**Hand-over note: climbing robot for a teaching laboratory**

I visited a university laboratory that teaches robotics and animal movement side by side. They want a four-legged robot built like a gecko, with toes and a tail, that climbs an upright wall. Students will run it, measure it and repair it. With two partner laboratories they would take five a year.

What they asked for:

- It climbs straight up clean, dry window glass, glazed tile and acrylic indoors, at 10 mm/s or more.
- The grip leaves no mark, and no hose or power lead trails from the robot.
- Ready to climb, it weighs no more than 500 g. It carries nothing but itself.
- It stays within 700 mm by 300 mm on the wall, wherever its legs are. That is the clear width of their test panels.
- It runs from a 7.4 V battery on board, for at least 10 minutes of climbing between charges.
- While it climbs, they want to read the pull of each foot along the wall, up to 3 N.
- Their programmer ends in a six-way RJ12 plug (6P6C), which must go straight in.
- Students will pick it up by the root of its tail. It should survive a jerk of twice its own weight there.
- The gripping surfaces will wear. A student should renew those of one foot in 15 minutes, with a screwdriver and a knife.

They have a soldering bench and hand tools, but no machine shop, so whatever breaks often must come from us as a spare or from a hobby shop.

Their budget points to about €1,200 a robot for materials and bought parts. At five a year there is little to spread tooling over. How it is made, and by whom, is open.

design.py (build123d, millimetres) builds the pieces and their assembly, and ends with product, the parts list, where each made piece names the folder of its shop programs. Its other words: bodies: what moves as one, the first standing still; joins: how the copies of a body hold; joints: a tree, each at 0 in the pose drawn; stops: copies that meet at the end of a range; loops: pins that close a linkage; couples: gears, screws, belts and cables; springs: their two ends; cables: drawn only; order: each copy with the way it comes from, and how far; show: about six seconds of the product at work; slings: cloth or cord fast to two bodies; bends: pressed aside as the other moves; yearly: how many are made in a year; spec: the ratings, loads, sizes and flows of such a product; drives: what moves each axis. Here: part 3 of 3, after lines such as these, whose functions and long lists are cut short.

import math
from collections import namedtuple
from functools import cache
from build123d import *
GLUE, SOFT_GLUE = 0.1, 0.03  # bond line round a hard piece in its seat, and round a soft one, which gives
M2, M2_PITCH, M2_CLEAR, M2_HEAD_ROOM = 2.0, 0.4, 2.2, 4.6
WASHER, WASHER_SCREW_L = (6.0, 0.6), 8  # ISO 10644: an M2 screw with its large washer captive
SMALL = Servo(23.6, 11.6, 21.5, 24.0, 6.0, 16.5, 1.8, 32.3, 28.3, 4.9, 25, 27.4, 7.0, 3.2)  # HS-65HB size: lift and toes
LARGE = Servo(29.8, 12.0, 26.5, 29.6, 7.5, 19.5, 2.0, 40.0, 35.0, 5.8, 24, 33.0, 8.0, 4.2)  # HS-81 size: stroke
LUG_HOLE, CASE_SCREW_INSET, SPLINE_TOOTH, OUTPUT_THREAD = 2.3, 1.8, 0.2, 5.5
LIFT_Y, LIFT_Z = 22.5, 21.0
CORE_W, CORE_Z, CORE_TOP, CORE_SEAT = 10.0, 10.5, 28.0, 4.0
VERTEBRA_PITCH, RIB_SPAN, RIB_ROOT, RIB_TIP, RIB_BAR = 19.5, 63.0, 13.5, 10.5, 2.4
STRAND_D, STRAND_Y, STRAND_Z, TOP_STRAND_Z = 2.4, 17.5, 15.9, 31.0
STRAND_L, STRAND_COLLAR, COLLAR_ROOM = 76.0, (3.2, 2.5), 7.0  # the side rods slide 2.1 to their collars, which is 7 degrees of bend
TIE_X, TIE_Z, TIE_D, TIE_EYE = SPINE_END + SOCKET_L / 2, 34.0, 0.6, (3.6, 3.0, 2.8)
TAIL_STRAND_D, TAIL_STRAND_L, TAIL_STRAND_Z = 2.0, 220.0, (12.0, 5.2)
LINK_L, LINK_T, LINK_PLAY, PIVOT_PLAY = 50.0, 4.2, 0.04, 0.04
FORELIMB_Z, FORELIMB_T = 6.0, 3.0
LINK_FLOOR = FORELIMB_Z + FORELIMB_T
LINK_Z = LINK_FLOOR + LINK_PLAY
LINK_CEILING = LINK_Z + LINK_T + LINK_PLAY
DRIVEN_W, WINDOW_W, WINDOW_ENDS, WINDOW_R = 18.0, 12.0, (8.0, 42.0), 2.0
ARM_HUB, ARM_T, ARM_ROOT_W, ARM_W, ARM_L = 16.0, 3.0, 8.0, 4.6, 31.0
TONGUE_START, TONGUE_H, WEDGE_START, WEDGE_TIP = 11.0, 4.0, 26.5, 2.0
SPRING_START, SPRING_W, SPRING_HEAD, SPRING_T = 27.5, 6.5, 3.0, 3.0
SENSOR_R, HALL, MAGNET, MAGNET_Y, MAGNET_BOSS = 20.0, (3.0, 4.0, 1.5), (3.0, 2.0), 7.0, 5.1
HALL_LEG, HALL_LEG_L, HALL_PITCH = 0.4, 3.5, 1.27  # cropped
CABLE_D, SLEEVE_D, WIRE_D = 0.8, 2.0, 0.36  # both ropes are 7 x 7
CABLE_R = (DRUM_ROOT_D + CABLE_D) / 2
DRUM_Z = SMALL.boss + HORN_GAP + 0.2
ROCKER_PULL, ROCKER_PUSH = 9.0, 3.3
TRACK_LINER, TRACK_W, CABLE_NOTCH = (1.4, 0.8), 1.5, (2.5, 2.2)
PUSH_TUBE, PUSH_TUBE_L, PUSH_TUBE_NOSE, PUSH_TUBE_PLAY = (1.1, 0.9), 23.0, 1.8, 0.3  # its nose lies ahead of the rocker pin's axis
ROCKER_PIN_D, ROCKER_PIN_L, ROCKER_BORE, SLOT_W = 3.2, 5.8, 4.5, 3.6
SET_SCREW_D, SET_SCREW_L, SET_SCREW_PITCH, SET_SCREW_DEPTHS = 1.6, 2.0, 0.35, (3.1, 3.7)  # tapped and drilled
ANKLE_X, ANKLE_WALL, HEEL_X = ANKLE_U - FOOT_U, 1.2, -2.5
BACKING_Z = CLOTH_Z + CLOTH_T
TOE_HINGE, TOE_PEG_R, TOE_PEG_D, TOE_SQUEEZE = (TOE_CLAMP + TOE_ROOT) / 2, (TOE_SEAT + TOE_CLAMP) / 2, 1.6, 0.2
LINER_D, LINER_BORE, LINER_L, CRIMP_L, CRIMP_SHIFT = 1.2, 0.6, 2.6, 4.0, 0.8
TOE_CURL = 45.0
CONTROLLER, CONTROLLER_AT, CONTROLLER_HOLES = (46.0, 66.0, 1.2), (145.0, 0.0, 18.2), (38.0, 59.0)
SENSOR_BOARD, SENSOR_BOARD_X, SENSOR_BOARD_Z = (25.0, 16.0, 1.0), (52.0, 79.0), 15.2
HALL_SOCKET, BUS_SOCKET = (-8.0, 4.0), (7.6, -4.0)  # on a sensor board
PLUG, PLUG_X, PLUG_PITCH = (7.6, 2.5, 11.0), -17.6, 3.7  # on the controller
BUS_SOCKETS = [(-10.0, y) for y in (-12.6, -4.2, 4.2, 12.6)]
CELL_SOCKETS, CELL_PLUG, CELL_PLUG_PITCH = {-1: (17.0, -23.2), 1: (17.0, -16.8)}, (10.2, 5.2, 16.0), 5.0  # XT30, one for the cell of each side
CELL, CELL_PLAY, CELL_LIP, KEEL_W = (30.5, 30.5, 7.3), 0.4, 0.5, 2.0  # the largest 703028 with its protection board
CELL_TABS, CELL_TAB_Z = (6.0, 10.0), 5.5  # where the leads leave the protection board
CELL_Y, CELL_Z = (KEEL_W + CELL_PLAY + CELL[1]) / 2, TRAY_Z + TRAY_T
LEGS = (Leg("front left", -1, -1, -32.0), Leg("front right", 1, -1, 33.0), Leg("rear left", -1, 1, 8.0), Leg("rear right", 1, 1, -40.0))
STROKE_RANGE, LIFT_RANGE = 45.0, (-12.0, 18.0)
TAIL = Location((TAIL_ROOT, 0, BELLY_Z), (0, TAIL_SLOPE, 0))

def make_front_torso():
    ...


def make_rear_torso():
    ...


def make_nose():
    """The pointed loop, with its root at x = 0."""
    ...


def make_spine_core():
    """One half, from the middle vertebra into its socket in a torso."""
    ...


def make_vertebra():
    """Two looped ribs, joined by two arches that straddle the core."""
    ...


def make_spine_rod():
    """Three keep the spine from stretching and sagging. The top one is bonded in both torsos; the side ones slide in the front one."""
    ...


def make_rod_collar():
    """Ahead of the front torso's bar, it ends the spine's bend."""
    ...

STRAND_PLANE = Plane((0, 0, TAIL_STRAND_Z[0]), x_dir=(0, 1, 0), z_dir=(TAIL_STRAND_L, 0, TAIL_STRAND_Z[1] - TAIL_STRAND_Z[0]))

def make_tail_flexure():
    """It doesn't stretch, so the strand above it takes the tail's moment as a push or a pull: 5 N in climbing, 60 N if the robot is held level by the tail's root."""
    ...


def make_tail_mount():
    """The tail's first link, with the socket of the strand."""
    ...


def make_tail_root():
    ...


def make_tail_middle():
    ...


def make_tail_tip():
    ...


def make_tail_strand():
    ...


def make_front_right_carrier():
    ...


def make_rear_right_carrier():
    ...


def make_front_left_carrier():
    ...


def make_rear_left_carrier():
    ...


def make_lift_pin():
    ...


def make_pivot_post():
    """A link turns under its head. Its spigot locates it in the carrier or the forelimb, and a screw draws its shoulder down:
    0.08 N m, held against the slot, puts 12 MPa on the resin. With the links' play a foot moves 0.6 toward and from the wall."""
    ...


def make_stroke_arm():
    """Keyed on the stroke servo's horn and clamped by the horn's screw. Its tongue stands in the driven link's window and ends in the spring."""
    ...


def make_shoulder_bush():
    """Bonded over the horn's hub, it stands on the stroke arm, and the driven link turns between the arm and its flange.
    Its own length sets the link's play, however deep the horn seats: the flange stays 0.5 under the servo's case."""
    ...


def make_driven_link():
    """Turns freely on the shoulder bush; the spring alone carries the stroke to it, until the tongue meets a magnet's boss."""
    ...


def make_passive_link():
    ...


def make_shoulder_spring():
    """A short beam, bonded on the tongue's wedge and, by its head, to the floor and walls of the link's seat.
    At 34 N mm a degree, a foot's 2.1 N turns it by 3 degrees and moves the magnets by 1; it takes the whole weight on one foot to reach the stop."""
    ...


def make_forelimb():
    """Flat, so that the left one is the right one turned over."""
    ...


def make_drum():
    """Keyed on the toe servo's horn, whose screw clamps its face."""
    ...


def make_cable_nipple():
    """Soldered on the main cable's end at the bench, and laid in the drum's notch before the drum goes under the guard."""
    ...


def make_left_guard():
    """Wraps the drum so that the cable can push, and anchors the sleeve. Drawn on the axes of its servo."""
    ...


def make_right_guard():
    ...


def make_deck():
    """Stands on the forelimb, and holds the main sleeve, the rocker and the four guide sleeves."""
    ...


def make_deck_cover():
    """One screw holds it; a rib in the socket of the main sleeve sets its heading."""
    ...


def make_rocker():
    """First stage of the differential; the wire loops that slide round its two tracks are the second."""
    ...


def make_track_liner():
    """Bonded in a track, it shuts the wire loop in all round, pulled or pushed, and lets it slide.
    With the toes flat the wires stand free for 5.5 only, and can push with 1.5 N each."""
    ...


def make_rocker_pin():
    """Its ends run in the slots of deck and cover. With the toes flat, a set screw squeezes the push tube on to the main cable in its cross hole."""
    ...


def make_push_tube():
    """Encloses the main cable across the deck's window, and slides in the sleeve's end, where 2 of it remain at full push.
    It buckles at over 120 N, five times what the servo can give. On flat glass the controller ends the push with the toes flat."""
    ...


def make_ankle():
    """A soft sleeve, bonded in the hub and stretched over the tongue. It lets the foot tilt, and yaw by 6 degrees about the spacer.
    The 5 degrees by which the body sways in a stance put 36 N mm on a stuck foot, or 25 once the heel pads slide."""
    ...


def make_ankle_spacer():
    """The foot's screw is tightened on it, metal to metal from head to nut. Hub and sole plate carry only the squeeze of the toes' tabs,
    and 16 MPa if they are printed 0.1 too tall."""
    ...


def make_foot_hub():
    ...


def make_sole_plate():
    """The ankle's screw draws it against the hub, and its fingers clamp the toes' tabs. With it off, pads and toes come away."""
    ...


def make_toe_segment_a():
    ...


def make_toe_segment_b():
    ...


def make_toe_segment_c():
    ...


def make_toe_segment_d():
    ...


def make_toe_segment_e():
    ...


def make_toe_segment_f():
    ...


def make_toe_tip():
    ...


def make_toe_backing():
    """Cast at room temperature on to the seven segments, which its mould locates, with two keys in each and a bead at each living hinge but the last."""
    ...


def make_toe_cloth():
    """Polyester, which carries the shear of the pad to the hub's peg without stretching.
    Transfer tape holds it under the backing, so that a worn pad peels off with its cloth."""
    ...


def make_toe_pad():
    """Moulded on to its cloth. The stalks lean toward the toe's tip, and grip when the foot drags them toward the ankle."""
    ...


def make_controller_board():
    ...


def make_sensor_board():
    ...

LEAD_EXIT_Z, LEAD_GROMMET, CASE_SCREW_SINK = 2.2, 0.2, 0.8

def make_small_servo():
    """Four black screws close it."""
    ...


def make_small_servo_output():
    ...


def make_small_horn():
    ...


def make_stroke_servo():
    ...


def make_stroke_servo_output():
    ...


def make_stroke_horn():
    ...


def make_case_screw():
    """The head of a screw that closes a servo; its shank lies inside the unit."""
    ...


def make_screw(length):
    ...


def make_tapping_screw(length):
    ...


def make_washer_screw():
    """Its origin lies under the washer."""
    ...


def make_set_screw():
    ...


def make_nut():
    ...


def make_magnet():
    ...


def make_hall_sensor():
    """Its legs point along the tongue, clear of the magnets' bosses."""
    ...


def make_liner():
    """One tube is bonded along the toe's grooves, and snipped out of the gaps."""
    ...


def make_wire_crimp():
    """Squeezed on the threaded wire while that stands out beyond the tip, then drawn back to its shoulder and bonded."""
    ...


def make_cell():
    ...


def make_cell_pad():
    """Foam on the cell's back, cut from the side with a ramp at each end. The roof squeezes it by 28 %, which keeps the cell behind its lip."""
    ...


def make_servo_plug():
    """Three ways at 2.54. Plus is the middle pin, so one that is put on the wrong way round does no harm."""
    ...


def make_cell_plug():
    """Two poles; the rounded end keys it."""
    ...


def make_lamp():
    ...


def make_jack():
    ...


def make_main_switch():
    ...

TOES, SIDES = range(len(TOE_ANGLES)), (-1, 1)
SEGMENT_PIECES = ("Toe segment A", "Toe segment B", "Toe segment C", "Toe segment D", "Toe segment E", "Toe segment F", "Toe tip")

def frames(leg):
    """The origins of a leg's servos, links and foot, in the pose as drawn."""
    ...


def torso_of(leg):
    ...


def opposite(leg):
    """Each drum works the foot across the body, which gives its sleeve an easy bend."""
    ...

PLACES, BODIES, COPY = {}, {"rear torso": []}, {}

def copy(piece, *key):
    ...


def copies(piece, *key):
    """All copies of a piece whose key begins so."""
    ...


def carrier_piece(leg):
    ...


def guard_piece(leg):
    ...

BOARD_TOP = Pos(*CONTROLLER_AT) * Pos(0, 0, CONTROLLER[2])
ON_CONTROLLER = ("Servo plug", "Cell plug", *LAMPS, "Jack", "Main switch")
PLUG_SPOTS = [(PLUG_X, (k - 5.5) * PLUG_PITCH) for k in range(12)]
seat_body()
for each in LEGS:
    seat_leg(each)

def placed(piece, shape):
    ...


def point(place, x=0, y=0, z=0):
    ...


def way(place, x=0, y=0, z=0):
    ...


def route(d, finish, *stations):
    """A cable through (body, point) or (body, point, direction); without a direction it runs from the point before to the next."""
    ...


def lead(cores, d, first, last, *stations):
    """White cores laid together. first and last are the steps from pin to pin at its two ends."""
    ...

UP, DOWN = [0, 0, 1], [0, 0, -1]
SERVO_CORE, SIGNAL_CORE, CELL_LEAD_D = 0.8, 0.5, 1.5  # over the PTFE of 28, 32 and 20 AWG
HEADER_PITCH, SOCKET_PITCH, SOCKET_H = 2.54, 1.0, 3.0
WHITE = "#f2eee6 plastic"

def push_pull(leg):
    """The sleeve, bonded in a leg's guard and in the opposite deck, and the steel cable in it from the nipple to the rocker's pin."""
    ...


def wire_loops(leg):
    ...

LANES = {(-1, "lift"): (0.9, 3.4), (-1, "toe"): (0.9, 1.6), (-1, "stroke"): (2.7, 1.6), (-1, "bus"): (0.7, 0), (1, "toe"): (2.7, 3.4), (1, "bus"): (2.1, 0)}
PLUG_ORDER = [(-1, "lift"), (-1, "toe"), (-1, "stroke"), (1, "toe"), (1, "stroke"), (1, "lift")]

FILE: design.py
BUNDLE = [(-62, 33), (-34, 36), (-8, 39), (30, 37), (62, 33), (92, 33)]  # x and z of its lower layer


def plug_number(leg, job):
    k = PLUG_ORDER.index((leg.end, job))
    return 6 + k if leg.side > 0 else 5 - k


def bundle(leg, job, start):
    across, up = LANES[leg.end, job]
    return [("front torso" if x < -VERTEBRA_PITCH else "rear torso", (x, leg.side * across, z + up)) for x, z in BUNDLE if x >= start]


def servo_lead(leg, job):
    f, torso, moving = frames(leg), torso_of(leg), f"{leg.name} carrier"
    place, servo = {"lift": (f.lift, SMALL), "toe": (f.toe, SMALL), "stroke": (f.stroke, LARGE)}[job]
    loose, joins_at = {
        (-1, "lift"): ([(-123, 35, 20), (-138, 27, 21), (-144, 12, 24), (-138, 3, 33), (-130, 0.9, 47), (-113, 0.9, 52), (-90, 0.9, 45)], -62),
        (-1, "toe"): ([(-122, 4, 42), (-119, 3, 48), (-108, 2.4, 49), (-88, 1.2, 42)], -62),
        (-1, "stroke"): ([(-43, 20, 41), (-31, 9, 40)], -8),
        (1, "toe"): ([(-6, 12, 34), (-3, 10, 41), (10, 7, 41)], 30),
        (1, "stroke"): ([(94, 20, 41)], 200),
        (1, "lift"): ([(122, 38, 20), (134, 42, 22), (141, 34, 31), (136, 25, 37)], 200),
    }[leg.end, job]
    stations = [(torso if job == "lift" else moving, point(place, servo.offset - servo.length / 2 - LEAD_GROMMET, 0, LEAD_EXIT_Z), way(place, x=-1))]
    stations += [(torso, (x, leg.side * y, z)) for x, y, z in loose]
    if (leg.end, job) in LANES:
        stations += bundle(leg, job, joins_at)
    plug = BOARD_TOP * Pos(*PLUG_SPOTS[plug_number(leg, job)], PLUG[2])
    if (leg.end, job) != (1, "lift"):
        stations += [("rear torso", point(plug, -8, -0.1 * plug.position.Y, 8), [1, 0, 0])]
    return lead(3, SERVO_CORE, way(place, y=1), (HEADER_PITCH, 0, 0), *stations, ("rear torso", point(plug), DOWN))


def bus_socket(leg):
    return BUS_SOCKETS[(2 if leg.side > 0 else 1) + leg.side * (leg.end > 0)]

def sensor_leads(leg):
    """From the Hall sensor over the stroke servo to its board, and the I2C bus from there to the controller.
    Both run from pin 1 to pin 1, which is +5 V; the front boards lie turned round, and their sockets with them."""
    f, torso, moving = frames(leg), torso_of(leg), f"{leg.name} carrier"
    x = f.driven.position.X - 4
    socket = lambda spot, above=0: point(f.board, *spot, SENSOR_BOARD[2] + SOCKET_H + above)
    joint = SENSOR_R + HALL[0] / 2 + HALL_LEG_L - SIGNAL_CORE
    hall = [(f"{leg.name} arm", point(f.driven, joint, 0, LINK_FLOOR + TONGUE_H - (HALL[2] - HALL_LEG) / 2), UP), (f"{leg.name} arm", point(f.driven, joint - 2, 0, 23)),
            (moving, (x, leg.side * 33, 40)), (moving, (x, leg.side * LIFT_Y, 46), [0, -leg.side, 0]), (moving, (x, leg.side * 12, 38)), (torso, socket(HALL_SOCKET), DOWN)]
    start = socket(BUS_SOCKET)
    end = BOARD_TOP * Pos(*bus_socket(leg), SOCKET_H)
    bus = [(torso, start, UP), *bundle(leg, "bus", start[0] + 10), *([] if start[0] < 82 else [("rear torso", (98, leg.side * 2.1, 32))]),
           ("rear torso", (114, 0.6 * end.position.Y, 39)), ("rear torso", point(end, -7, 0, 18), [1, 0, 0]), ("rear torso", point(end), DOWN)]
    along, across = SOCKET_PITCH * Vector(*way(f.board, x=1)), (0, SOCKET_PITCH, 0)
    return [*lead(3, SIGNAL_CORE, HALL_PITCH * Vector(*way(f.driven, y=1)), along, *hall), *lead(4, SIGNAL_CORE, along, across, *bus)]


def cell_leads():
    """Each cell's two leads leave the mouth of its slot, and end in its own plug; the board puts the cells in series."""
    x, edge, top = CONTROLLER_AT[0], CONTROLLER[1] / 2 + 3.5, BOARD_TOP.position.Z
    leads = []
    for side in SIDES:
        for k, (dx, colour) in enumerate(zip(CELL_TABS, ("#d0281e plastic", "black plastic")[::-side])):
            pole = point(BOARD_TOP, CELL_SOCKETS[side][0] + (k - 0.5) * CELL_PLUG_PITCH, CELL_SOCKETS[side][1], CELL_PLUG[2])
            stations = [((x + dx, side * (CELL_Y + CELL[1] / 2), CELL_Z + CELL_TAB_Z), [0, side, 0]), ((x + dx, side * edge, CELL_Z + CELL_TAB_Z + 5), UP)]
            if side < 0:
                stations += [((pole[0] - 3, -edge, pole[2] - 3),)]
            else:
                stations += [((x + dx - 1, edge, top + 2), UP), ((x + dx - 2, edge - 7, top + 9), [0, -1, 0]), ((x + dx - 1, 4, top + 10),)]
            stations += [((pole[0] - 1, pole[1] + side * 6.5, pole[2] + 6), [0, -side, 0]), (pole, DOWN)]
            leads.append(route(CELL_LEAD_D, colour, *(("rear torso", *station) for station in stations)))
    return leads


def ties():
    """Lacing cord through the eye on each torso holds the bundle down over the spine."""
    ring = [(0, 0, 1, 0), (2.5, 0, 1, 0), (4.4, 4, 0, 1), (0, 8, -1, 0), (-4.4, 4, 0, -1), (-2.5, 0, 1, 0), (-0.2, 0, 1, 0)]
    return [route(TIE_D, WHITE, *((body, (end * TIE_X, y, TIE_Z + z), (0, dy, dz)) for y, z, dy, dz in ring)) for end, body in ((-1, "front torso"), (1, "rear torso"))]


# Supply rails
#   7.4 V: two protected cells of 480 mAh and 12 A -> an XT30 plug each (15 A), in series on the board -> fuse F1 (12 A) -> transistor Q1, which
#     the main switch SW1 turns on. The switch cuts all drives. Climbing takes 2.3 A; all twelve servos at stall, 10 A from nearly empty cells.
#   5 V for the servos: three step-down converters U2 to U4 of 5 A, each for four plugs, whose servos take 1 A each at stall.
#   5 V for the logic: diode D3 and its reservoir -> regulator U5 -> the master U1 and the four sensor boards (10 mA each). No servo hangs on it.
# Drives and sensors
#   Each servo has its own driver and potentiometer; its white three-core lead ends in plug J1 to J12, pulsed by a pin of U1.
#   Each Hall sensor's three-core lead ends on its sensor board, whose slave reports over a four-core I2C lead to sockets J13 to J16.
#   U1 reads the cells through a divider and stops at 6.4 V. The jack J18 programs it. Each cell is charged alone, from its own plug.
def cables():
    each_leg = [[*push_pull(leg), *wire_loops(leg), *(core for job in ("lift", "stroke", "toe") for core in servo_lead(leg, job)), *sensor_leads(leg)] for leg in LEGS]
    return [cable for group in (*each_leg, cell_leads(), ties()) for cable in group]


# ---------------------------------------------------------------- joints, joins and the order of assembly

def hinge(name, on, moves, at, axis, span, **more):
    return {"name": name, "type": "hinge", "on": on, "moves": moves, "at": at, "axis": axis, "range": list(span), **more}


DRUM_RATIO = math.radians(CABLE_R)  # mm of cable a degree
# The rocker's pull curls a toe's tip back by 113 degrees, and its push wraps the toe round a radius of 50.
TOE_RATIO = TOE_CURL / ROCKER_PULL
SPINE_RANGE, SPRING_RANGE, ANKLE_RANGE, ROCKER_RANGE = 6, 6, 8, 8
SPINE_AXIS_Z = (CORE_Z + CORE_TOP) / 2


def leg_joints(leg):
    """Positive values lift the foot, swing it forward and curl its toes. Two legs of one side can meet within these ranges; STRIDE and SWING keep them apart."""
    f, n = frames(leg), lambda name: f"{leg.name} {name}"
    forward, ankle = [0, 0, leg.side], point(f.foot, ANKLE_X, 0, FORELIMB_Z + FORELIMB_T / 2)
    swing = (-STROKE_RANGE - leg.stroke, STROKE_RANGE - leg.stroke)
    free = (swing[0] - SPRING_RANGE, swing[1] + SPRING_RANGE)
    return [
        hinge(n("lift"), torso_of(leg), n("carrier"), point(f.carrier), [leg.side, 0, 0], LIFT_RANGE),
        hinge(n("stroke"), n("carrier"), n("arm"), point(f.driven, z=LINK_CEILING), forward, swing, after={n("shoulder spring"): 0}),
        hinge(n("shoulder spring"), n("arm"), n("driven link"), point(f.driven, z=LINK_Z), forward, (-SPRING_RANGE, SPRING_RANGE), after={n("stroke"): 0}),
        hinge(n("passive shoulder"), n("carrier"), n("passive link"), point(f.passive, z=LINK_Z), forward, free),
        hinge(n("elbow"), n("driven link"), n("forelimb"), point(f.forelimb, z=LINK_Z), [0, 0, -leg.side], free),
        hinge(n("ankle"), n("forelimb"), n("foot"), ankle, way(f.foot, x=1), (-ANKLE_RANGE, ANKLE_RANGE), flexes=copy("Ankle", leg), after={n("lift"): 12}),
        hinge(n("drum"), n("carrier"), n("drum"), point(f.toe, z=DRUM_Z), way(f.toe, z=-leg.side), (-ROCKER_PUSH / DRUM_RATIO, ROCKER_PULL / DRUM_RATIO)),
        {"name": n("cable end"), "type": "slide", "on": n("forelimb"), "moves": n("cable end"), "at": point(f.rocker), "axis": way(f.rocker, x=-1), "range": [-ROCKER_PUSH, ROCKER_PULL]},
        hinge(n("rocker"), n("cable end"), n("rocker"), point(f.rocker), UP, (-ROCKER_RANGE, ROCKER_RANGE), after={f"{opposite(leg).name} drum": ROCKER_PULL / 2 / DRUM_RATIO}),
        *(hinge(n(f"toe {k + 1}"), n("foot"), n(f"toe {k + 1}"), point(toe, TOE_HINGE, 0, BACKING_Z), way(toe, y=-1), (-ROCKER_PUSH * TOE_RATIO, TOE_CURL), flexes=copy("Toe backing", leg, k))
          for k, toe in enumerate(f.toes)),
    ]


def leg_couples(leg):
    n, puller = lambda name: f"{leg.name} {name}", opposite(leg)
    return [
        {"follows": n("cable end"), "drive": f"{puller.name} drum", "ratio": DRUM_RATIO, "cable": True},
        *({"follows": n(f"toe {k + 1}"), "drive": n("cable end"), "ratio": TOE_RATIO, "cable": True} for k in TOES),
    ]


def leg_drives(leg):
    """The peak is the stall torque at 5 V; half of it is held for good."""
    small = lambda job: [copy("Small servo", leg, job), copy("Small servo output", leg, job)]
    return [
        {"joint": f"{leg.name} lift", "by": small("lift"), "rated": 0.09, "peak": 0.18, "speed": 430},
        {"joint": f"{leg.name} stroke", "by": [copy("Stroke servo", leg), copy("Stroke servo output", leg)], "rated": 0.13, "peak": 0.26, "speed": 545},
        {"joint": f"{leg.name} drum", "by": small("toe"), "rated": 0.09, "peak": 0.18, "speed": 430},
    ]


def joins():
    """The M2 screws in the pivot posts, the ankle nuts and the set screws also take thread lock. The glue round a horn takes up its play."""
    glued = [(copy("Spine core", "rear"), other) for other in (copy("Rear torso"), copy("Vertebra", 1), copy("Vertebra", 0))]
    glued += [(copy("Spine core", "front"), other) for other in (copy("Front torso"), copy("Vertebra", -1), copy("Vertebra", 0))]
    glued += [(rod, copy("Rear torso")) for rod in copies("Spine rod")] + [(copy("Rod collar", side), copy("Spine rod", side)) for side in SIDES]
    tail = [copy(piece) for piece in ("Tail mount", "Tail root", "Tail middle", "Tail tip")]
    glued += [(flexure, section) for k, flexure in enumerate(copies("Tail flexure")) for section in tail[k:k + 2]]
    glued += [(copy("Tail strand"), section) for section in tail]
    glued += zip(copies("Cell pad"), copies("Cell"))
    moulded = []
    for leg in LEGS:
        glued += [(copy("Lift pin", leg), copy(torso_of(leg).capitalize())), (copy("Hall sensor", leg), copy("Stroke arm", leg))]
        glued += [(copy("Stroke horn", leg), copy("Stroke arm", leg)), (copy("Small horn", leg, "toe"), copy("Drum", leg))]
        glued += [(copy("Small horn", leg, "lift"), copy(carrier_piece(leg))), (copy("Ankle", leg), copy("Foot hub", leg))]
        glued += [(copy("Shoulder spring", leg), copy(piece, leg)) for piece in ("Stroke arm", "Driven link")]
        glued += [(copy("Shoulder bush", leg), copy(piece, leg)) for piece in ("Stroke arm", "Stroke horn")]
        glued += [(magnet, copy("Driven link", leg)) for magnet in copies("Magnet", leg)]
        glued += [(liner, copy("Rocker", leg)) for liner in copies("Track liner", leg)]
        for k in TOES:
            backing, cloth, segments = copy("Toe backing", leg, k), copy("Toe cloth", leg, k), [copy(piece, leg, k) for piece in SEGMENT_PIECES]
            moulded += [(copy("Toe pad", leg, k), cloth), *((backing, segment) for segment in segments)]
            glued += [(backing, cloth), *zip(copies("Liner", leg, k) + copies("Wire crimp", leg, k), segments)]
    soldered = [(name, copy("Controller board")) for piece in ON_CONTROLLER for name in copies(piece)]
    pressed = [(copy("Ankle", leg), copy("Forelimb", leg)) for leg in LEGS]
    return [[*pair, how] for how, pairs in (("glue", glued), ("overmould", moulded), ("solder", soldered), ("press", pressed)) for pair in pairs]


def put(names, side=None, travel=20):
    step = {"put": [names] if isinstance(names, str) else list(names)}
    return {**step, "from": side, "travel": travel} if side else step


def leg_order(leg):
    f, n = frames(leg), lambda name: f"{leg.name} {name}"
    c = lambda piece, *key: copy(piece, leg, *key)
    out, back = way(f.toe, z=1), way(f.toe, z=-1)
    inward, outward, ahead = [-leg.end, 0, 0], [leg.end, 0, 0], way(f.foot, x=1)
    small = lambda job: put([c("Small servo", job), c("Small servo output", job)])
    toe = lambda k: [
        {"group": n(f"toe {k + 1}"), "steps": [put(c("Toe backing", k)), put([c(piece, k) for piece in SEGMENT_PIECES], UP, 10), put(copies("Liner", leg, k), UP, 5),
                                              put(c("Toe cloth", k), DOWN, 5), put(c("Toe pad", k), DOWN, 5)]},
        put("@" + n(f"toe {k + 1}"), DOWN, 12),
    ]
    lift_way = {"path": [[3.5 * leg.end, 0, 0], [0, 0, 30]]} if leg.end > 0 else {"from": outward, "travel": 35}
    return [
        # shoulder
        {"group": n("carrier"), "steps": [put(copy(carrier_piece(leg))), put(c("Small horn", "lift"), outward)]},
        put("@" + n("carrier"), UP, 35),
        put(c("Lift pin"), inward, 11),
        {**small("lift"), **lift_way},
        put(copies("Short tapping screw", leg, "lift"), outward, 25),
        put([c("Stroke servo"), c("Stroke servo output"), *copies("Case screw", leg)], UP, 30),
        put(c("Short tapping screw", "stroke"), UP, 25),
        # links
        {"group": n("sprung link"), "steps": [put(c("Stroke arm")), put(c("Stroke horn"), UP), put(c("Driven link"), UP),
                                             put([c("Shoulder bush"), c("Shoulder spring"), c("Hall sensor"), *copies("Magnet", leg)], UP)]},
        put("@" + n("sprung link"), DOWN),
        put(c("Washer screw", "horn"), DOWN),
        put(c("Passive link"), DOWN),
        put(c("Pivot post", "shoulder"), DOWN),
        put(c("Screw M2x14"), UP, 35),
        put(c("Forelimb"), DOWN),
        put(copies("Pivot post", leg, "elbow"), UP),
        put(copies("Washer screw", leg, "elbow"), DOWN),
        # foot
        {"group": n("foot"), "steps": [put(c("Foot hub")), put(c("Ankle"), way(f.foot, x=-1)), *(step for k in TOES for step in toe(k)), put(c("Sole plate"), DOWN), put(c("Nut"), DOWN)]},
        put("@" + n("foot"), ahead, 15),
        put(c("Ankle spacer"), UP),
        put(c("Screw M2x10"), UP),
        # differential
        {"group": n("rocker"), "steps": [put(c("Rocker")), put(copies("Track liner", leg), UP)]},
        {"group": n("differential"), "steps": [put(c("Deck")), put("@" + n("rocker"), UP), put(c("Rocker pin"), UP), put(c("Push tube"), way(f.deck, x=-1), PUSH_TUBE_L),
                                              put(c("Deck cover"), UP), put(c("Short tapping screw", "cover"), UP)]},
        put("@" + n("differential"), UP),
        put(c("Long tapping screw", "deck"), DOWN),
        # toe drive: the nipple, with the main cable on it, goes on with the drum
        {"group": n("drum"), "steps": [put(c("Drum")), put([c("Small horn", "toe"), c("Cable nipple")], back)]},
        {"group": n("toe drive"), "steps": [small("toe"), put(c(guard_piece(leg)), out), put(c("Short tapping screw", "guard"), back, 25), put("@" + n("drum"), out), put(c("Washer screw", "drum"), out)]},
        put("@" + n("toe drive"), out, 30),
        put(c("Long tapping screw", "guard"), out),
    ]


def order():
    """The toe wires are threaded before their crimps go on, and the main cables before their set screws."""
    ahead = [-1, 0, 0]
    steps = [
        put(copy("Rear torso")),
        put(copy("Spine core", "rear"), ahead, 8),
        put(copy("Spine core", "front"), ahead, 8),
        put(copies("Vertebra"), UP, 25),
        put(copies("Spine rod"), ahead, STRAND_L),
        put(copy("Front torso"), ahead, 15),
        put(copies("Rod collar"), ahead, 5),
        put(copy("Nose"), UP),
        put(copies("Screw M2x6", "nose"), DOWN),
        put(copies("Sensor board"), UP, 25),
        put([name for leg in LEGS for name in copies("Short tapping screw", leg, "board")], UP, 25),
    ]
    for leg in reversed(LEGS):
        steps += leg_order(leg)
    for side in SIDES:
        steps += [{"group": f"cell {side}", "steps": [put(copy("Cell", side)), put(copy("Cell pad", side), UP)]},
                  {"put": [f"@cell {side}"], "path": [[0, 0, CELL_LIP + 0.05], [0, side * (CELL[1] + 5), 0]]}]
    fitted = [name for piece in ON_CONTROLLER for name in copies(piece)]
    return steps + [
        {"group": "tail", "steps": [put(copy("Tail mount")), put(copy("Tail strand"), way(TAIL * STRAND_PLANE.location, z=1), 15),
                                   put([copy(piece) for piece in ("Tail root", "Tail middle", "Tail tip")], way(TAIL, z=-1)), put(copies("Tail flexure"), way(TAIL, z=-1))]},
        put("@tail", way(TAIL, z=1)),
        put(copies("Long tapping screw", "tail"), way(TAIL, z=1)),
        {"group": "controller", "steps": [put(copy("Controller board")), put(fitted, UP)]},
        put("@controller", UP, 30),
        put(copies("Short tapping screw", "controller"), UP, 25),
        put(copies("Wire crimp"), UP, 5),
        put(copies("Set screw"), UP, 10),
    ]


# A stance is 44 mm long. The front legs work mostly ahead of their shoulders and the rear legs behind theirs, so that the legs of one side stay apart.
STRIDE = {-1: (38, -15), 1: (15, -38)}  # strokes at which a front and a rear foot land and let go
FIRST_STEP, SPRING_GIVE = -15, 3  # the mean stroke at which the first stance, from the pose as drawn, ends
# Lift and share of the curl along a swing: a rear foot comes in low, with its toes nearly unrolled, under the sleeve of the leg ahead.
SWING = ((12, 1.0), (12, 0.8), (8, 0.5), (4, 0.25), (3, 0.15), (2, 0.15))


def ankle_span(pair, strokes):
    front, rear = (frames(leg._replace(stroke=stroke)).foot * Pos(ANKLE_X, 0) for leg, stroke in zip(pair, strokes))
    return (front.position - rear.position).length


def stance(pair, start, end):
    """Strokes of two stuck feet until their mean is at the end. Each foot swings on an arc, so the front leg leads by as much as keeps them
    the same distance apart; the body then sways by 4.9 degrees, which the ankles give."""
    span, mean = ankle_span(pair, start), sum(start) / 2
    for k in range(1, len(SWING) + 1):
        middle = mean + (end - mean) * k / len(SWING)
        choices = [(round(middle + lead / 10, 1), round(middle - lead / 10, 1)) for lead in range(-50, 150)]
        yield min(choices, key=lambda strokes: abs(ankle_span(pair, strokes) - span))


def trot():
    """Two diagonal feet peel, lift, swing forward and attach, while the other two pull; then the pairs change."""
    pairs = ((LEGS[0], LEGS[3]), (LEGS[1], LEGS[2]))
    now, moves = {leg: leg.stroke for leg in LEGS}, []
    straight = {"spine bend": 0, "spine twist": 0}
    for (swinging, standing), end in ((pairs, FIRST_STEP), (pairs[::-1], (STRIDE[-1][1] + STRIDE[1][1]) / 2)):
        toes = lambda share: {f"{opposite(leg).name} drum": round(share * (ROCKER_PULL / DRUM_RATIO - 1)) for leg in swinging}
        lift = lambda turn: {f"{leg.name} lift": turn for leg in swinging}
        # the robot's weight bends the springs of the standing legs, and their servos turn on by as much
        give = {leg: SPRING_GIVE * (leg in standing) for leg in LEGS}
        strokes = lambda: straight | {f"{leg.name} {joint}": round(turn, 1) for leg in LEGS for joint, turn in (("stroke", now[leg] - leg.stroke - give[leg]), ("shoulder spring", give[leg]))}
        moves += [{"move": strokes() | toes(1), "seconds": 0.5}, {"move": lift(SWING[0][0]), "seconds": 0.4}]
        before = dict(now)
        for k, (stuck, (height, curl)) in enumerate(zip(stance(standing, [now[leg] for leg in standing], end), SWING), 1):
            now |= dict(zip(standing, stuck)) | {leg: before[leg] + (STRIDE[leg.end][0] - before[leg]) * k / len(SWING) for leg in swinging}
            moves.append({"move": strokes() | lift(height) | toes(curl), "seconds": 0.3, "steady": True})
        moves += [{"move": lift(0), "seconds": 0.2}, {"move": toes(0), "seconds": 0.3}]
    return moves


if __name__ == "__main__":
    assembly = Compound(children=[
        *placed("Rear torso", make_rear_torso()),  # Rear torso
        *placed("Front torso", make_front_torso()),  # Front torso
        *placed("Nose", make_nose()),  # Nose
        *placed("Spine core", make_spine_core()),  # Spine core
        *placed("Vertebra", make_vertebra()),  # Vertebra
        *placed("Spine rod", make_spine_rod()),  # Spine rod
        *placed("Rod collar", make_rod_collar()),  # Rod collar
        *placed("Tail mount", make_tail_mount()),  # Tail mount
        *placed("Tail root", make_tail_root()),  # Tail root
        *placed("Tail middle", make_tail_middle()),  # Tail middle
        *placed("Tail tip", make_tail_tip()),  # Tail tip
        *placed("Tail flexure", make_tail_flexure()),  # Tail flexure
        *placed("Tail strand", make_tail_strand()),  # Tail strand
        *placed("Front left carrier", make_front_left_carrier()),  # Front left carrier
        *placed("Front right carrier", make_front_right_carrier()),  # Front right carrier
        *placed("Rear left carrier", make_rear_left_carrier()),  # Rear left carrier
        *placed("Rear right carrier", make_rear_right_carrier()),  # Rear right carrier
        *placed("Lift pin", make_lift_pin()),  # Lift pin
        *placed("Small servo", make_small_servo()),  # Small servo
        *placed("Small servo output", make_small_servo_output()),  # Small servo output
        *placed("Small horn", make_small_horn()),  # Small horn
        *placed("Stroke servo", make_stroke_servo()),  # Stroke servo
        *placed("Stroke servo output", make_stroke_servo_output()),  # Stroke servo output
        *placed("Case screw", make_case_screw()),  # Case screw
        *placed("Stroke horn", make_stroke_horn()),  # Stroke horn
        *placed("Stroke arm", make_stroke_arm()),  # Stroke arm
        *placed("Driven link", make_driven_link()),  # Driven link
        *placed("Shoulder bush", make_shoulder_bush()),  # Shoulder bush
        *placed("Shoulder spring", make_shoulder_spring()),  # Shoulder spring
        *placed("Hall sensor", make_hall_sensor()),  # Hall sensor
        *placed("Magnet", make_magnet()),  # Magnet
        *placed("Passive link", make_passive_link()),  # Passive link
        *placed("Pivot post", make_pivot_post()),  # Pivot post
        *placed("Forelimb", make_forelimb()),  # Forelimb
        *placed("Drum", make_drum()),  # Drum
        *placed("Cable nipple", make_cable_nipple()),  # Cable nipple
        *placed("Left guard", make_left_guard()),  # Left guard
        *placed("Right guard", make_right_guard()),  # Right guard
        *placed("Deck", make_deck()),  # Deck
        *placed("Deck cover", make_deck_cover()),  # Deck cover
        *placed("Rocker", make_rocker()),  # Rocker
        *placed("Track liner", make_track_liner()),  # Track liner
        *placed("Rocker pin", make_rocker_pin()),  # Rocker pin
        *placed("Push tube", make_push_tube()),  # Push tube
        *placed("Ankle", make_ankle()),  # Ankle
        *placed("Ankle spacer", make_ankle_spacer()),  # Ankle spacer
        *placed("Foot hub", make_foot_hub()),  # Foot hub
        *placed("Sole plate", make_sole_plate()),  # Sole plate
        *placed("Toe backing", make_toe_backing()),  # Toe backing
        *placed("Toe cloth", make_toe_cloth()),  # Toe cloth
        *placed("Toe pad", make_toe_pad()),  # Toe pad
        *placed("Toe segment A", make_toe_segment_a()),  # Toe segment A
        *placed("Toe segment B", make_toe_segment_b()),  # Toe segment B
        *placed("Toe segment C", make_toe_segment_c()),  # Toe segment C
        *placed("Toe segment D", make_toe_segment_d()),  # Toe segment D
        *placed("Toe segment E", make_toe_segment_e()),  # Toe segment E
        *placed("Toe segment F", make_toe_segment_f()),  # Toe segment F
        *placed("Toe tip", make_toe_tip()),  # Toe tip
        *placed("Liner", make_liner()),  # Liner
        *placed("Wire crimp", make_wire_crimp()),  # Wire crimp
        *placed("Controller board", make_controller_board()),  # Controller board
        *placed("Sensor board", make_sensor_board()),  # Sensor board
        *placed("Cell", make_cell()),  # Cell
        *placed("Cell pad", make_cell_pad()),  # Cell pad
        *placed("Servo plug", make_servo_plug()),  # Servo plug
        *placed("Cell plug", make_cell_plug()),  # Cell plug
        *placed("Green lamp", make_lamp()),  # Green lamp
        *placed("Red lamp", make_lamp()),  # Red lamp
        *placed("Jack", make_jack()),  # Jack
        *placed("Main switch", make_main_switch()),  # Main switch
        *placed("Screw M2x6", make_screw(6)),  # Screw M2x6
        *placed("Screw M2x10", make_screw(10)),  # Screw M2x10
        *placed("Screw M2x14", make_screw(14)),  # Screw M2x14
        *placed("Washer screw", make_washer_screw()),  # Washer screw
        *placed("Short tapping screw", make_tapping_screw(6.5)),  # Short tapping screw
        *placed("Long tapping screw", make_tapping_screw(9.5)),  # Long tapping screw
        *placed("Set screw", make_set_screw()),  # Set screw
        *placed("Nut", make_nut()),  # Nut
    ])

HARD, SOFT, TOE = "#d3d6d0 plastic", "#dcdcb4 plastic", "#f0b692 plastic"
FOOT_TRACTION = 2.1  # newtons: in a trot, two feet carry the whole weight up the wall
SMALL_SERVO = "micro servo, HS-65HB size, 4.8 to 6 V, 0.18 N m"
STROKE_SERVO = "micro servo, HS-81 size, 4.8 to 6 V, 0.26 N m"


def made(material, finish, *names, **more):
    return {name: {"folder": name.lower().replace(" ", "_"), "material": material, "finish": finish, **more} for name in names}


def bought(what, finish, grams, **more):
    return {"bought": what, "finish": finish, "grams": grams, **more}


def tapped(d, pitch, top, depth):
    return [{"male": False, "d": d, "pitch": pitch, "from": [0, 0, top], "to": [0, 0, top - depth]}]


product = {
    "name": "A gecko-like wall climbing robot",
    "yearly": 5,
    "pieces": {
        **made("resin", HARD, "Nose", "Vertebra", *map(carrier_piece, LEGS), "Stroke arm", "Driven link", "Passive link", "Forelimb",
               "Drum", "Left guard", "Right guard", "Deck", "Deck cover", "Rocker"),
        **made("resin", "#a39e90 plastic", "Rear torso", "Front torso"),
        **made("resin", "#d2d2bc plastic", "Tail mount", "Tail root", "Tail middle", "Tail tip"),
        **made("PET", SOFT, "Tail flexure"),
        **made("resin", "#e6dcd0 plastic", "Foot hub", "Sole plate"),
        **made("resin", TOE, *SEGMENT_PIECES[:-1]),
        **made("resin", "#f0a05a plastic", "Toe tip"),
        **made("rubber", SOFT, "Spine core", "Ankle"),
        **made("rubber NR", SOFT, "Shoulder spring"),
        **made("rubber", "#e8914a plastic", "Toe backing"),
        **made("silicone", "#f0e4d8 plastic", "Toe pad"),
        **made("fabric", "white plastic", "Toe cloth"),
        **made("foam", "#303030 plastic", "Cell pad"),
        **made("aluminium 7075-T6", "aluminium", "Lift pin", "Pivot post", "Shoulder bush", "Ankle spacer"),
        **made("brass C360", "brass", "Cable nipple"),
        **made("brass C360", "brass", "Rocker pin", threads=tapped(SET_SCREW_D, SET_SCREW_PITCH, ROCKER_PIN_L / 2, SET_SCREW_DEPTHS[0])),
        **made("FR4", "#c8862e plastic", "Controller board", "Sensor board"),
        "Small servo": bought(SMALL_SERVO, "#1c1c1e plastic", 10.5),
        "Small servo output": bought(SMALL_SERVO, "#2a2a2c plastic", 0.5, threads=tapped(M2, M2_PITCH, SMALL.tip, OUTPUT_THREAD)),
        "Stroke servo": bought(STROKE_SERVO, "#1c1c1e plastic", 15.8),
        "Stroke servo output": bought(STROKE_SERVO, "white plastic", 0.5, threads=tapped(M2, M2_PITCH, LARGE.tip, OUTPUT_THREAD)),
        "Case screw": bought(STROKE_SERVO, "zinc steel", 0.03),
        "Small horn": bought("nylon cross horn, 25 teeth", "white plastic", 0.2, material="PA6"),
        "Stroke horn": bought("nylon cross horn, 24 teeth", "white plastic", 0.3, material="PA6"),
        "Hall sensor": bought("ratiometric Hall sensor SS495A, 5 V 7 mA", "black plastic", 0.1),
        "Magnet": {"bought": "MAGNET 3x2"},
        "Liner": bought(f"etched PTFE tube {LINER_D:g} x {LINER_BORE:g}, cut to length", "#2b1c16 plastic", 0.005),
        "Track liner": bought(f"etched PTFE tube {TRACK_LINER[0]:g} x {TRACK_LINER[1]:g}, cut to length", "#2b1c16 plastic", 0.04),
        "Push tube": bought(f"hard brass tube {PUSH_TUBE[0]:g} x {PUSH_TUBE[1]:g}, cut to length", "brass", 0.06, material="brass C260"),
        "Wire crimp": bought(f"crimp sleeve {LINER_D:g} x {CRIMP_L:g} for {WIRE_D:g} wire rope", "stainless steel", 0.03),
        "Spine rod": bought(f"pultruded aramid rod {STRAND_D:g} x {STRAND_L:g}", "#dcd232 plastic", 0.46, flexible=True),
        "Rod collar": bought(f"aluminium ferrule {STRAND_COLLAR[0]:g} x {STRAND_D + GLUE:g} x {STRAND_COLLAR[1]:g}", "aluminium", 0.02),
        "Tail strand": bought(f"pultruded aramid rod {TAIL_STRAND_D:g} x {TAIL_STRAND_L:g}", "#d8cc3c plastic", 1.0),
        "Cell": bought("lithium polymer cell 703028, 3.7 V 480 mAh 25 C, with 12 A protection circuit and thermistor", "#c9c2b0 plastic", 12.5),
        "Servo plug": bought("low 3-way crimp plug on its 2.54 header, 3 A", "black plastic", 0.3),
        "Cell plug": bought("keyed 2-way XT30 connector, plug and upright socket, 15 A", "black plastic", 1.8),
        "Green lamp": bought("green LED, 5 mm, 20 mA", "#3cb054 plastic", 0.25),
        "Red lamp": bought("red LED, 5 mm, 20 mA", "#dc1e28 plastic", 0.25),
        "Jack": bought("top-entry RJ12 socket, 6P6C, with two board pegs", "#c4c2b8 plastic", 2.0),
        "Main switch": bought("slide switch C&K 1101, 28 V 6 A", "#9a9a9a plastic", 2.0),
        **{f"Screw M2x{length}": {"bought": f"ISO7045 M2x{length}"} for length in (6, 10, 14)},
        "Washer screw": bought(f"pan head screw M2x{WASHER_SCREW_L} with captive washer, ISO 10644", "zinc steel", 0.39, material="cold-heading steel C10C",
                               threads=[{"male": True, "d": M2, "pitch": M2_PITCH, "from": [0, 0, 0], "to": [0, 0, WASHER[1] - WASHER_SCREW_L]}]),
        "Short tapping screw": {"bought": "TAPPING 2.2x6.5"},
        "Long tapping screw": {"bought": "TAPPING 2.2x9.5"},
        "Set screw": {"bought": "ISO4026 M1.6x2"},
        "Nut": {"bought": "ISO4032 M2"},
    },
    "bodies": BODIES,
    "joins": joins(),
    "joints": [
        hinge("spine bend", "rear torso", "spine", [VERTEBRA_PITCH / 2, 0, SPINE_AXIS_Z], UP, (-SPINE_RANGE, SPINE_RANGE), flexes=copy("Spine core", "rear")),
        hinge("spine twist", "spine", "front torso", [-VERTEBRA_PITCH / 2, 0, SPINE_AXIS_Z], [1, 0, 0], (-SPINE_RANGE, SPINE_RANGE), flexes=copy("Spine core", "front"), lifted=True),
        *(joint for leg in LEGS for joint in leg_joints(leg)),
    ],
    "loops": [{"between": [f"{leg.name} passive link", f"{leg.name} forelimb"], "at": point(frames(leg).passive, LINK_L, 0, LINK_Z), "axis": UP} for leg in LEGS],
    "couples": [couple for leg in LEGS for couple in leg_couples(leg)],
    "stops": [{"joint": f"{leg.name} cable end", "at": end, "between": [copy("Rocker pin", leg), copy("Deck", leg)]} for leg in LEGS for end in (-ROCKER_PUSH, ROCKER_PULL)]
    + [{"joint": f"{leg.name} shoulder spring", "at": end, "between": [copy("Stroke arm", leg), copy("Driven link", leg)]} for leg in LEGS for end in (-SPRING_RANGE, SPRING_RANGE)],
    "springs": [{"copy": copy("Shoulder spring", leg), "from": [f"{leg.name} arm", point(frames(leg).driven, ARM_L, 0, LINK_Z + LINK_T - SPRING_T / 2)],
                 "to": [f"{leg.name} driven link", point(frames(leg).driven, WINDOW_ENDS[1], 0, LINK_Z + LINK_T - SPRING_T / 2)]} for leg in LEGS],
    "bends": [[rod, other] for rod in copies("Spine rod") for other in (copy("Front torso"), copy("Vertebra", -1), copy("Vertebra", 0))],
    # the cloth is taped to the backing all along, and only bends with it
    "slings": [[copy("Toe cloth", leg, k), f"{leg.name} foot", f"{leg.name} toe {k + 1}"] for leg in LEGS for k in TOES],
    "drives": [drive for leg in LEGS for drive in leg_drives(leg)],
    "cables": cables(),
    "order": order(),
    "show": trot(),
    "spec": {"size": [600, None, None], "grams": 370, "volts": 7.4,
             "loads": [{"on": copy("Foot hub", leg), "newtons": FOOT_TRACTION, "way": [-1, 0, 0]} for leg in (LEGS[0], LEGS[3])]
             + [{"on": copy("Toe pad", LEGS[0], 1), "newtons": FOOT_TRACTION / len(TOES), "way": way(frames(LEGS[0]).toes[1], x=1)}]},
}
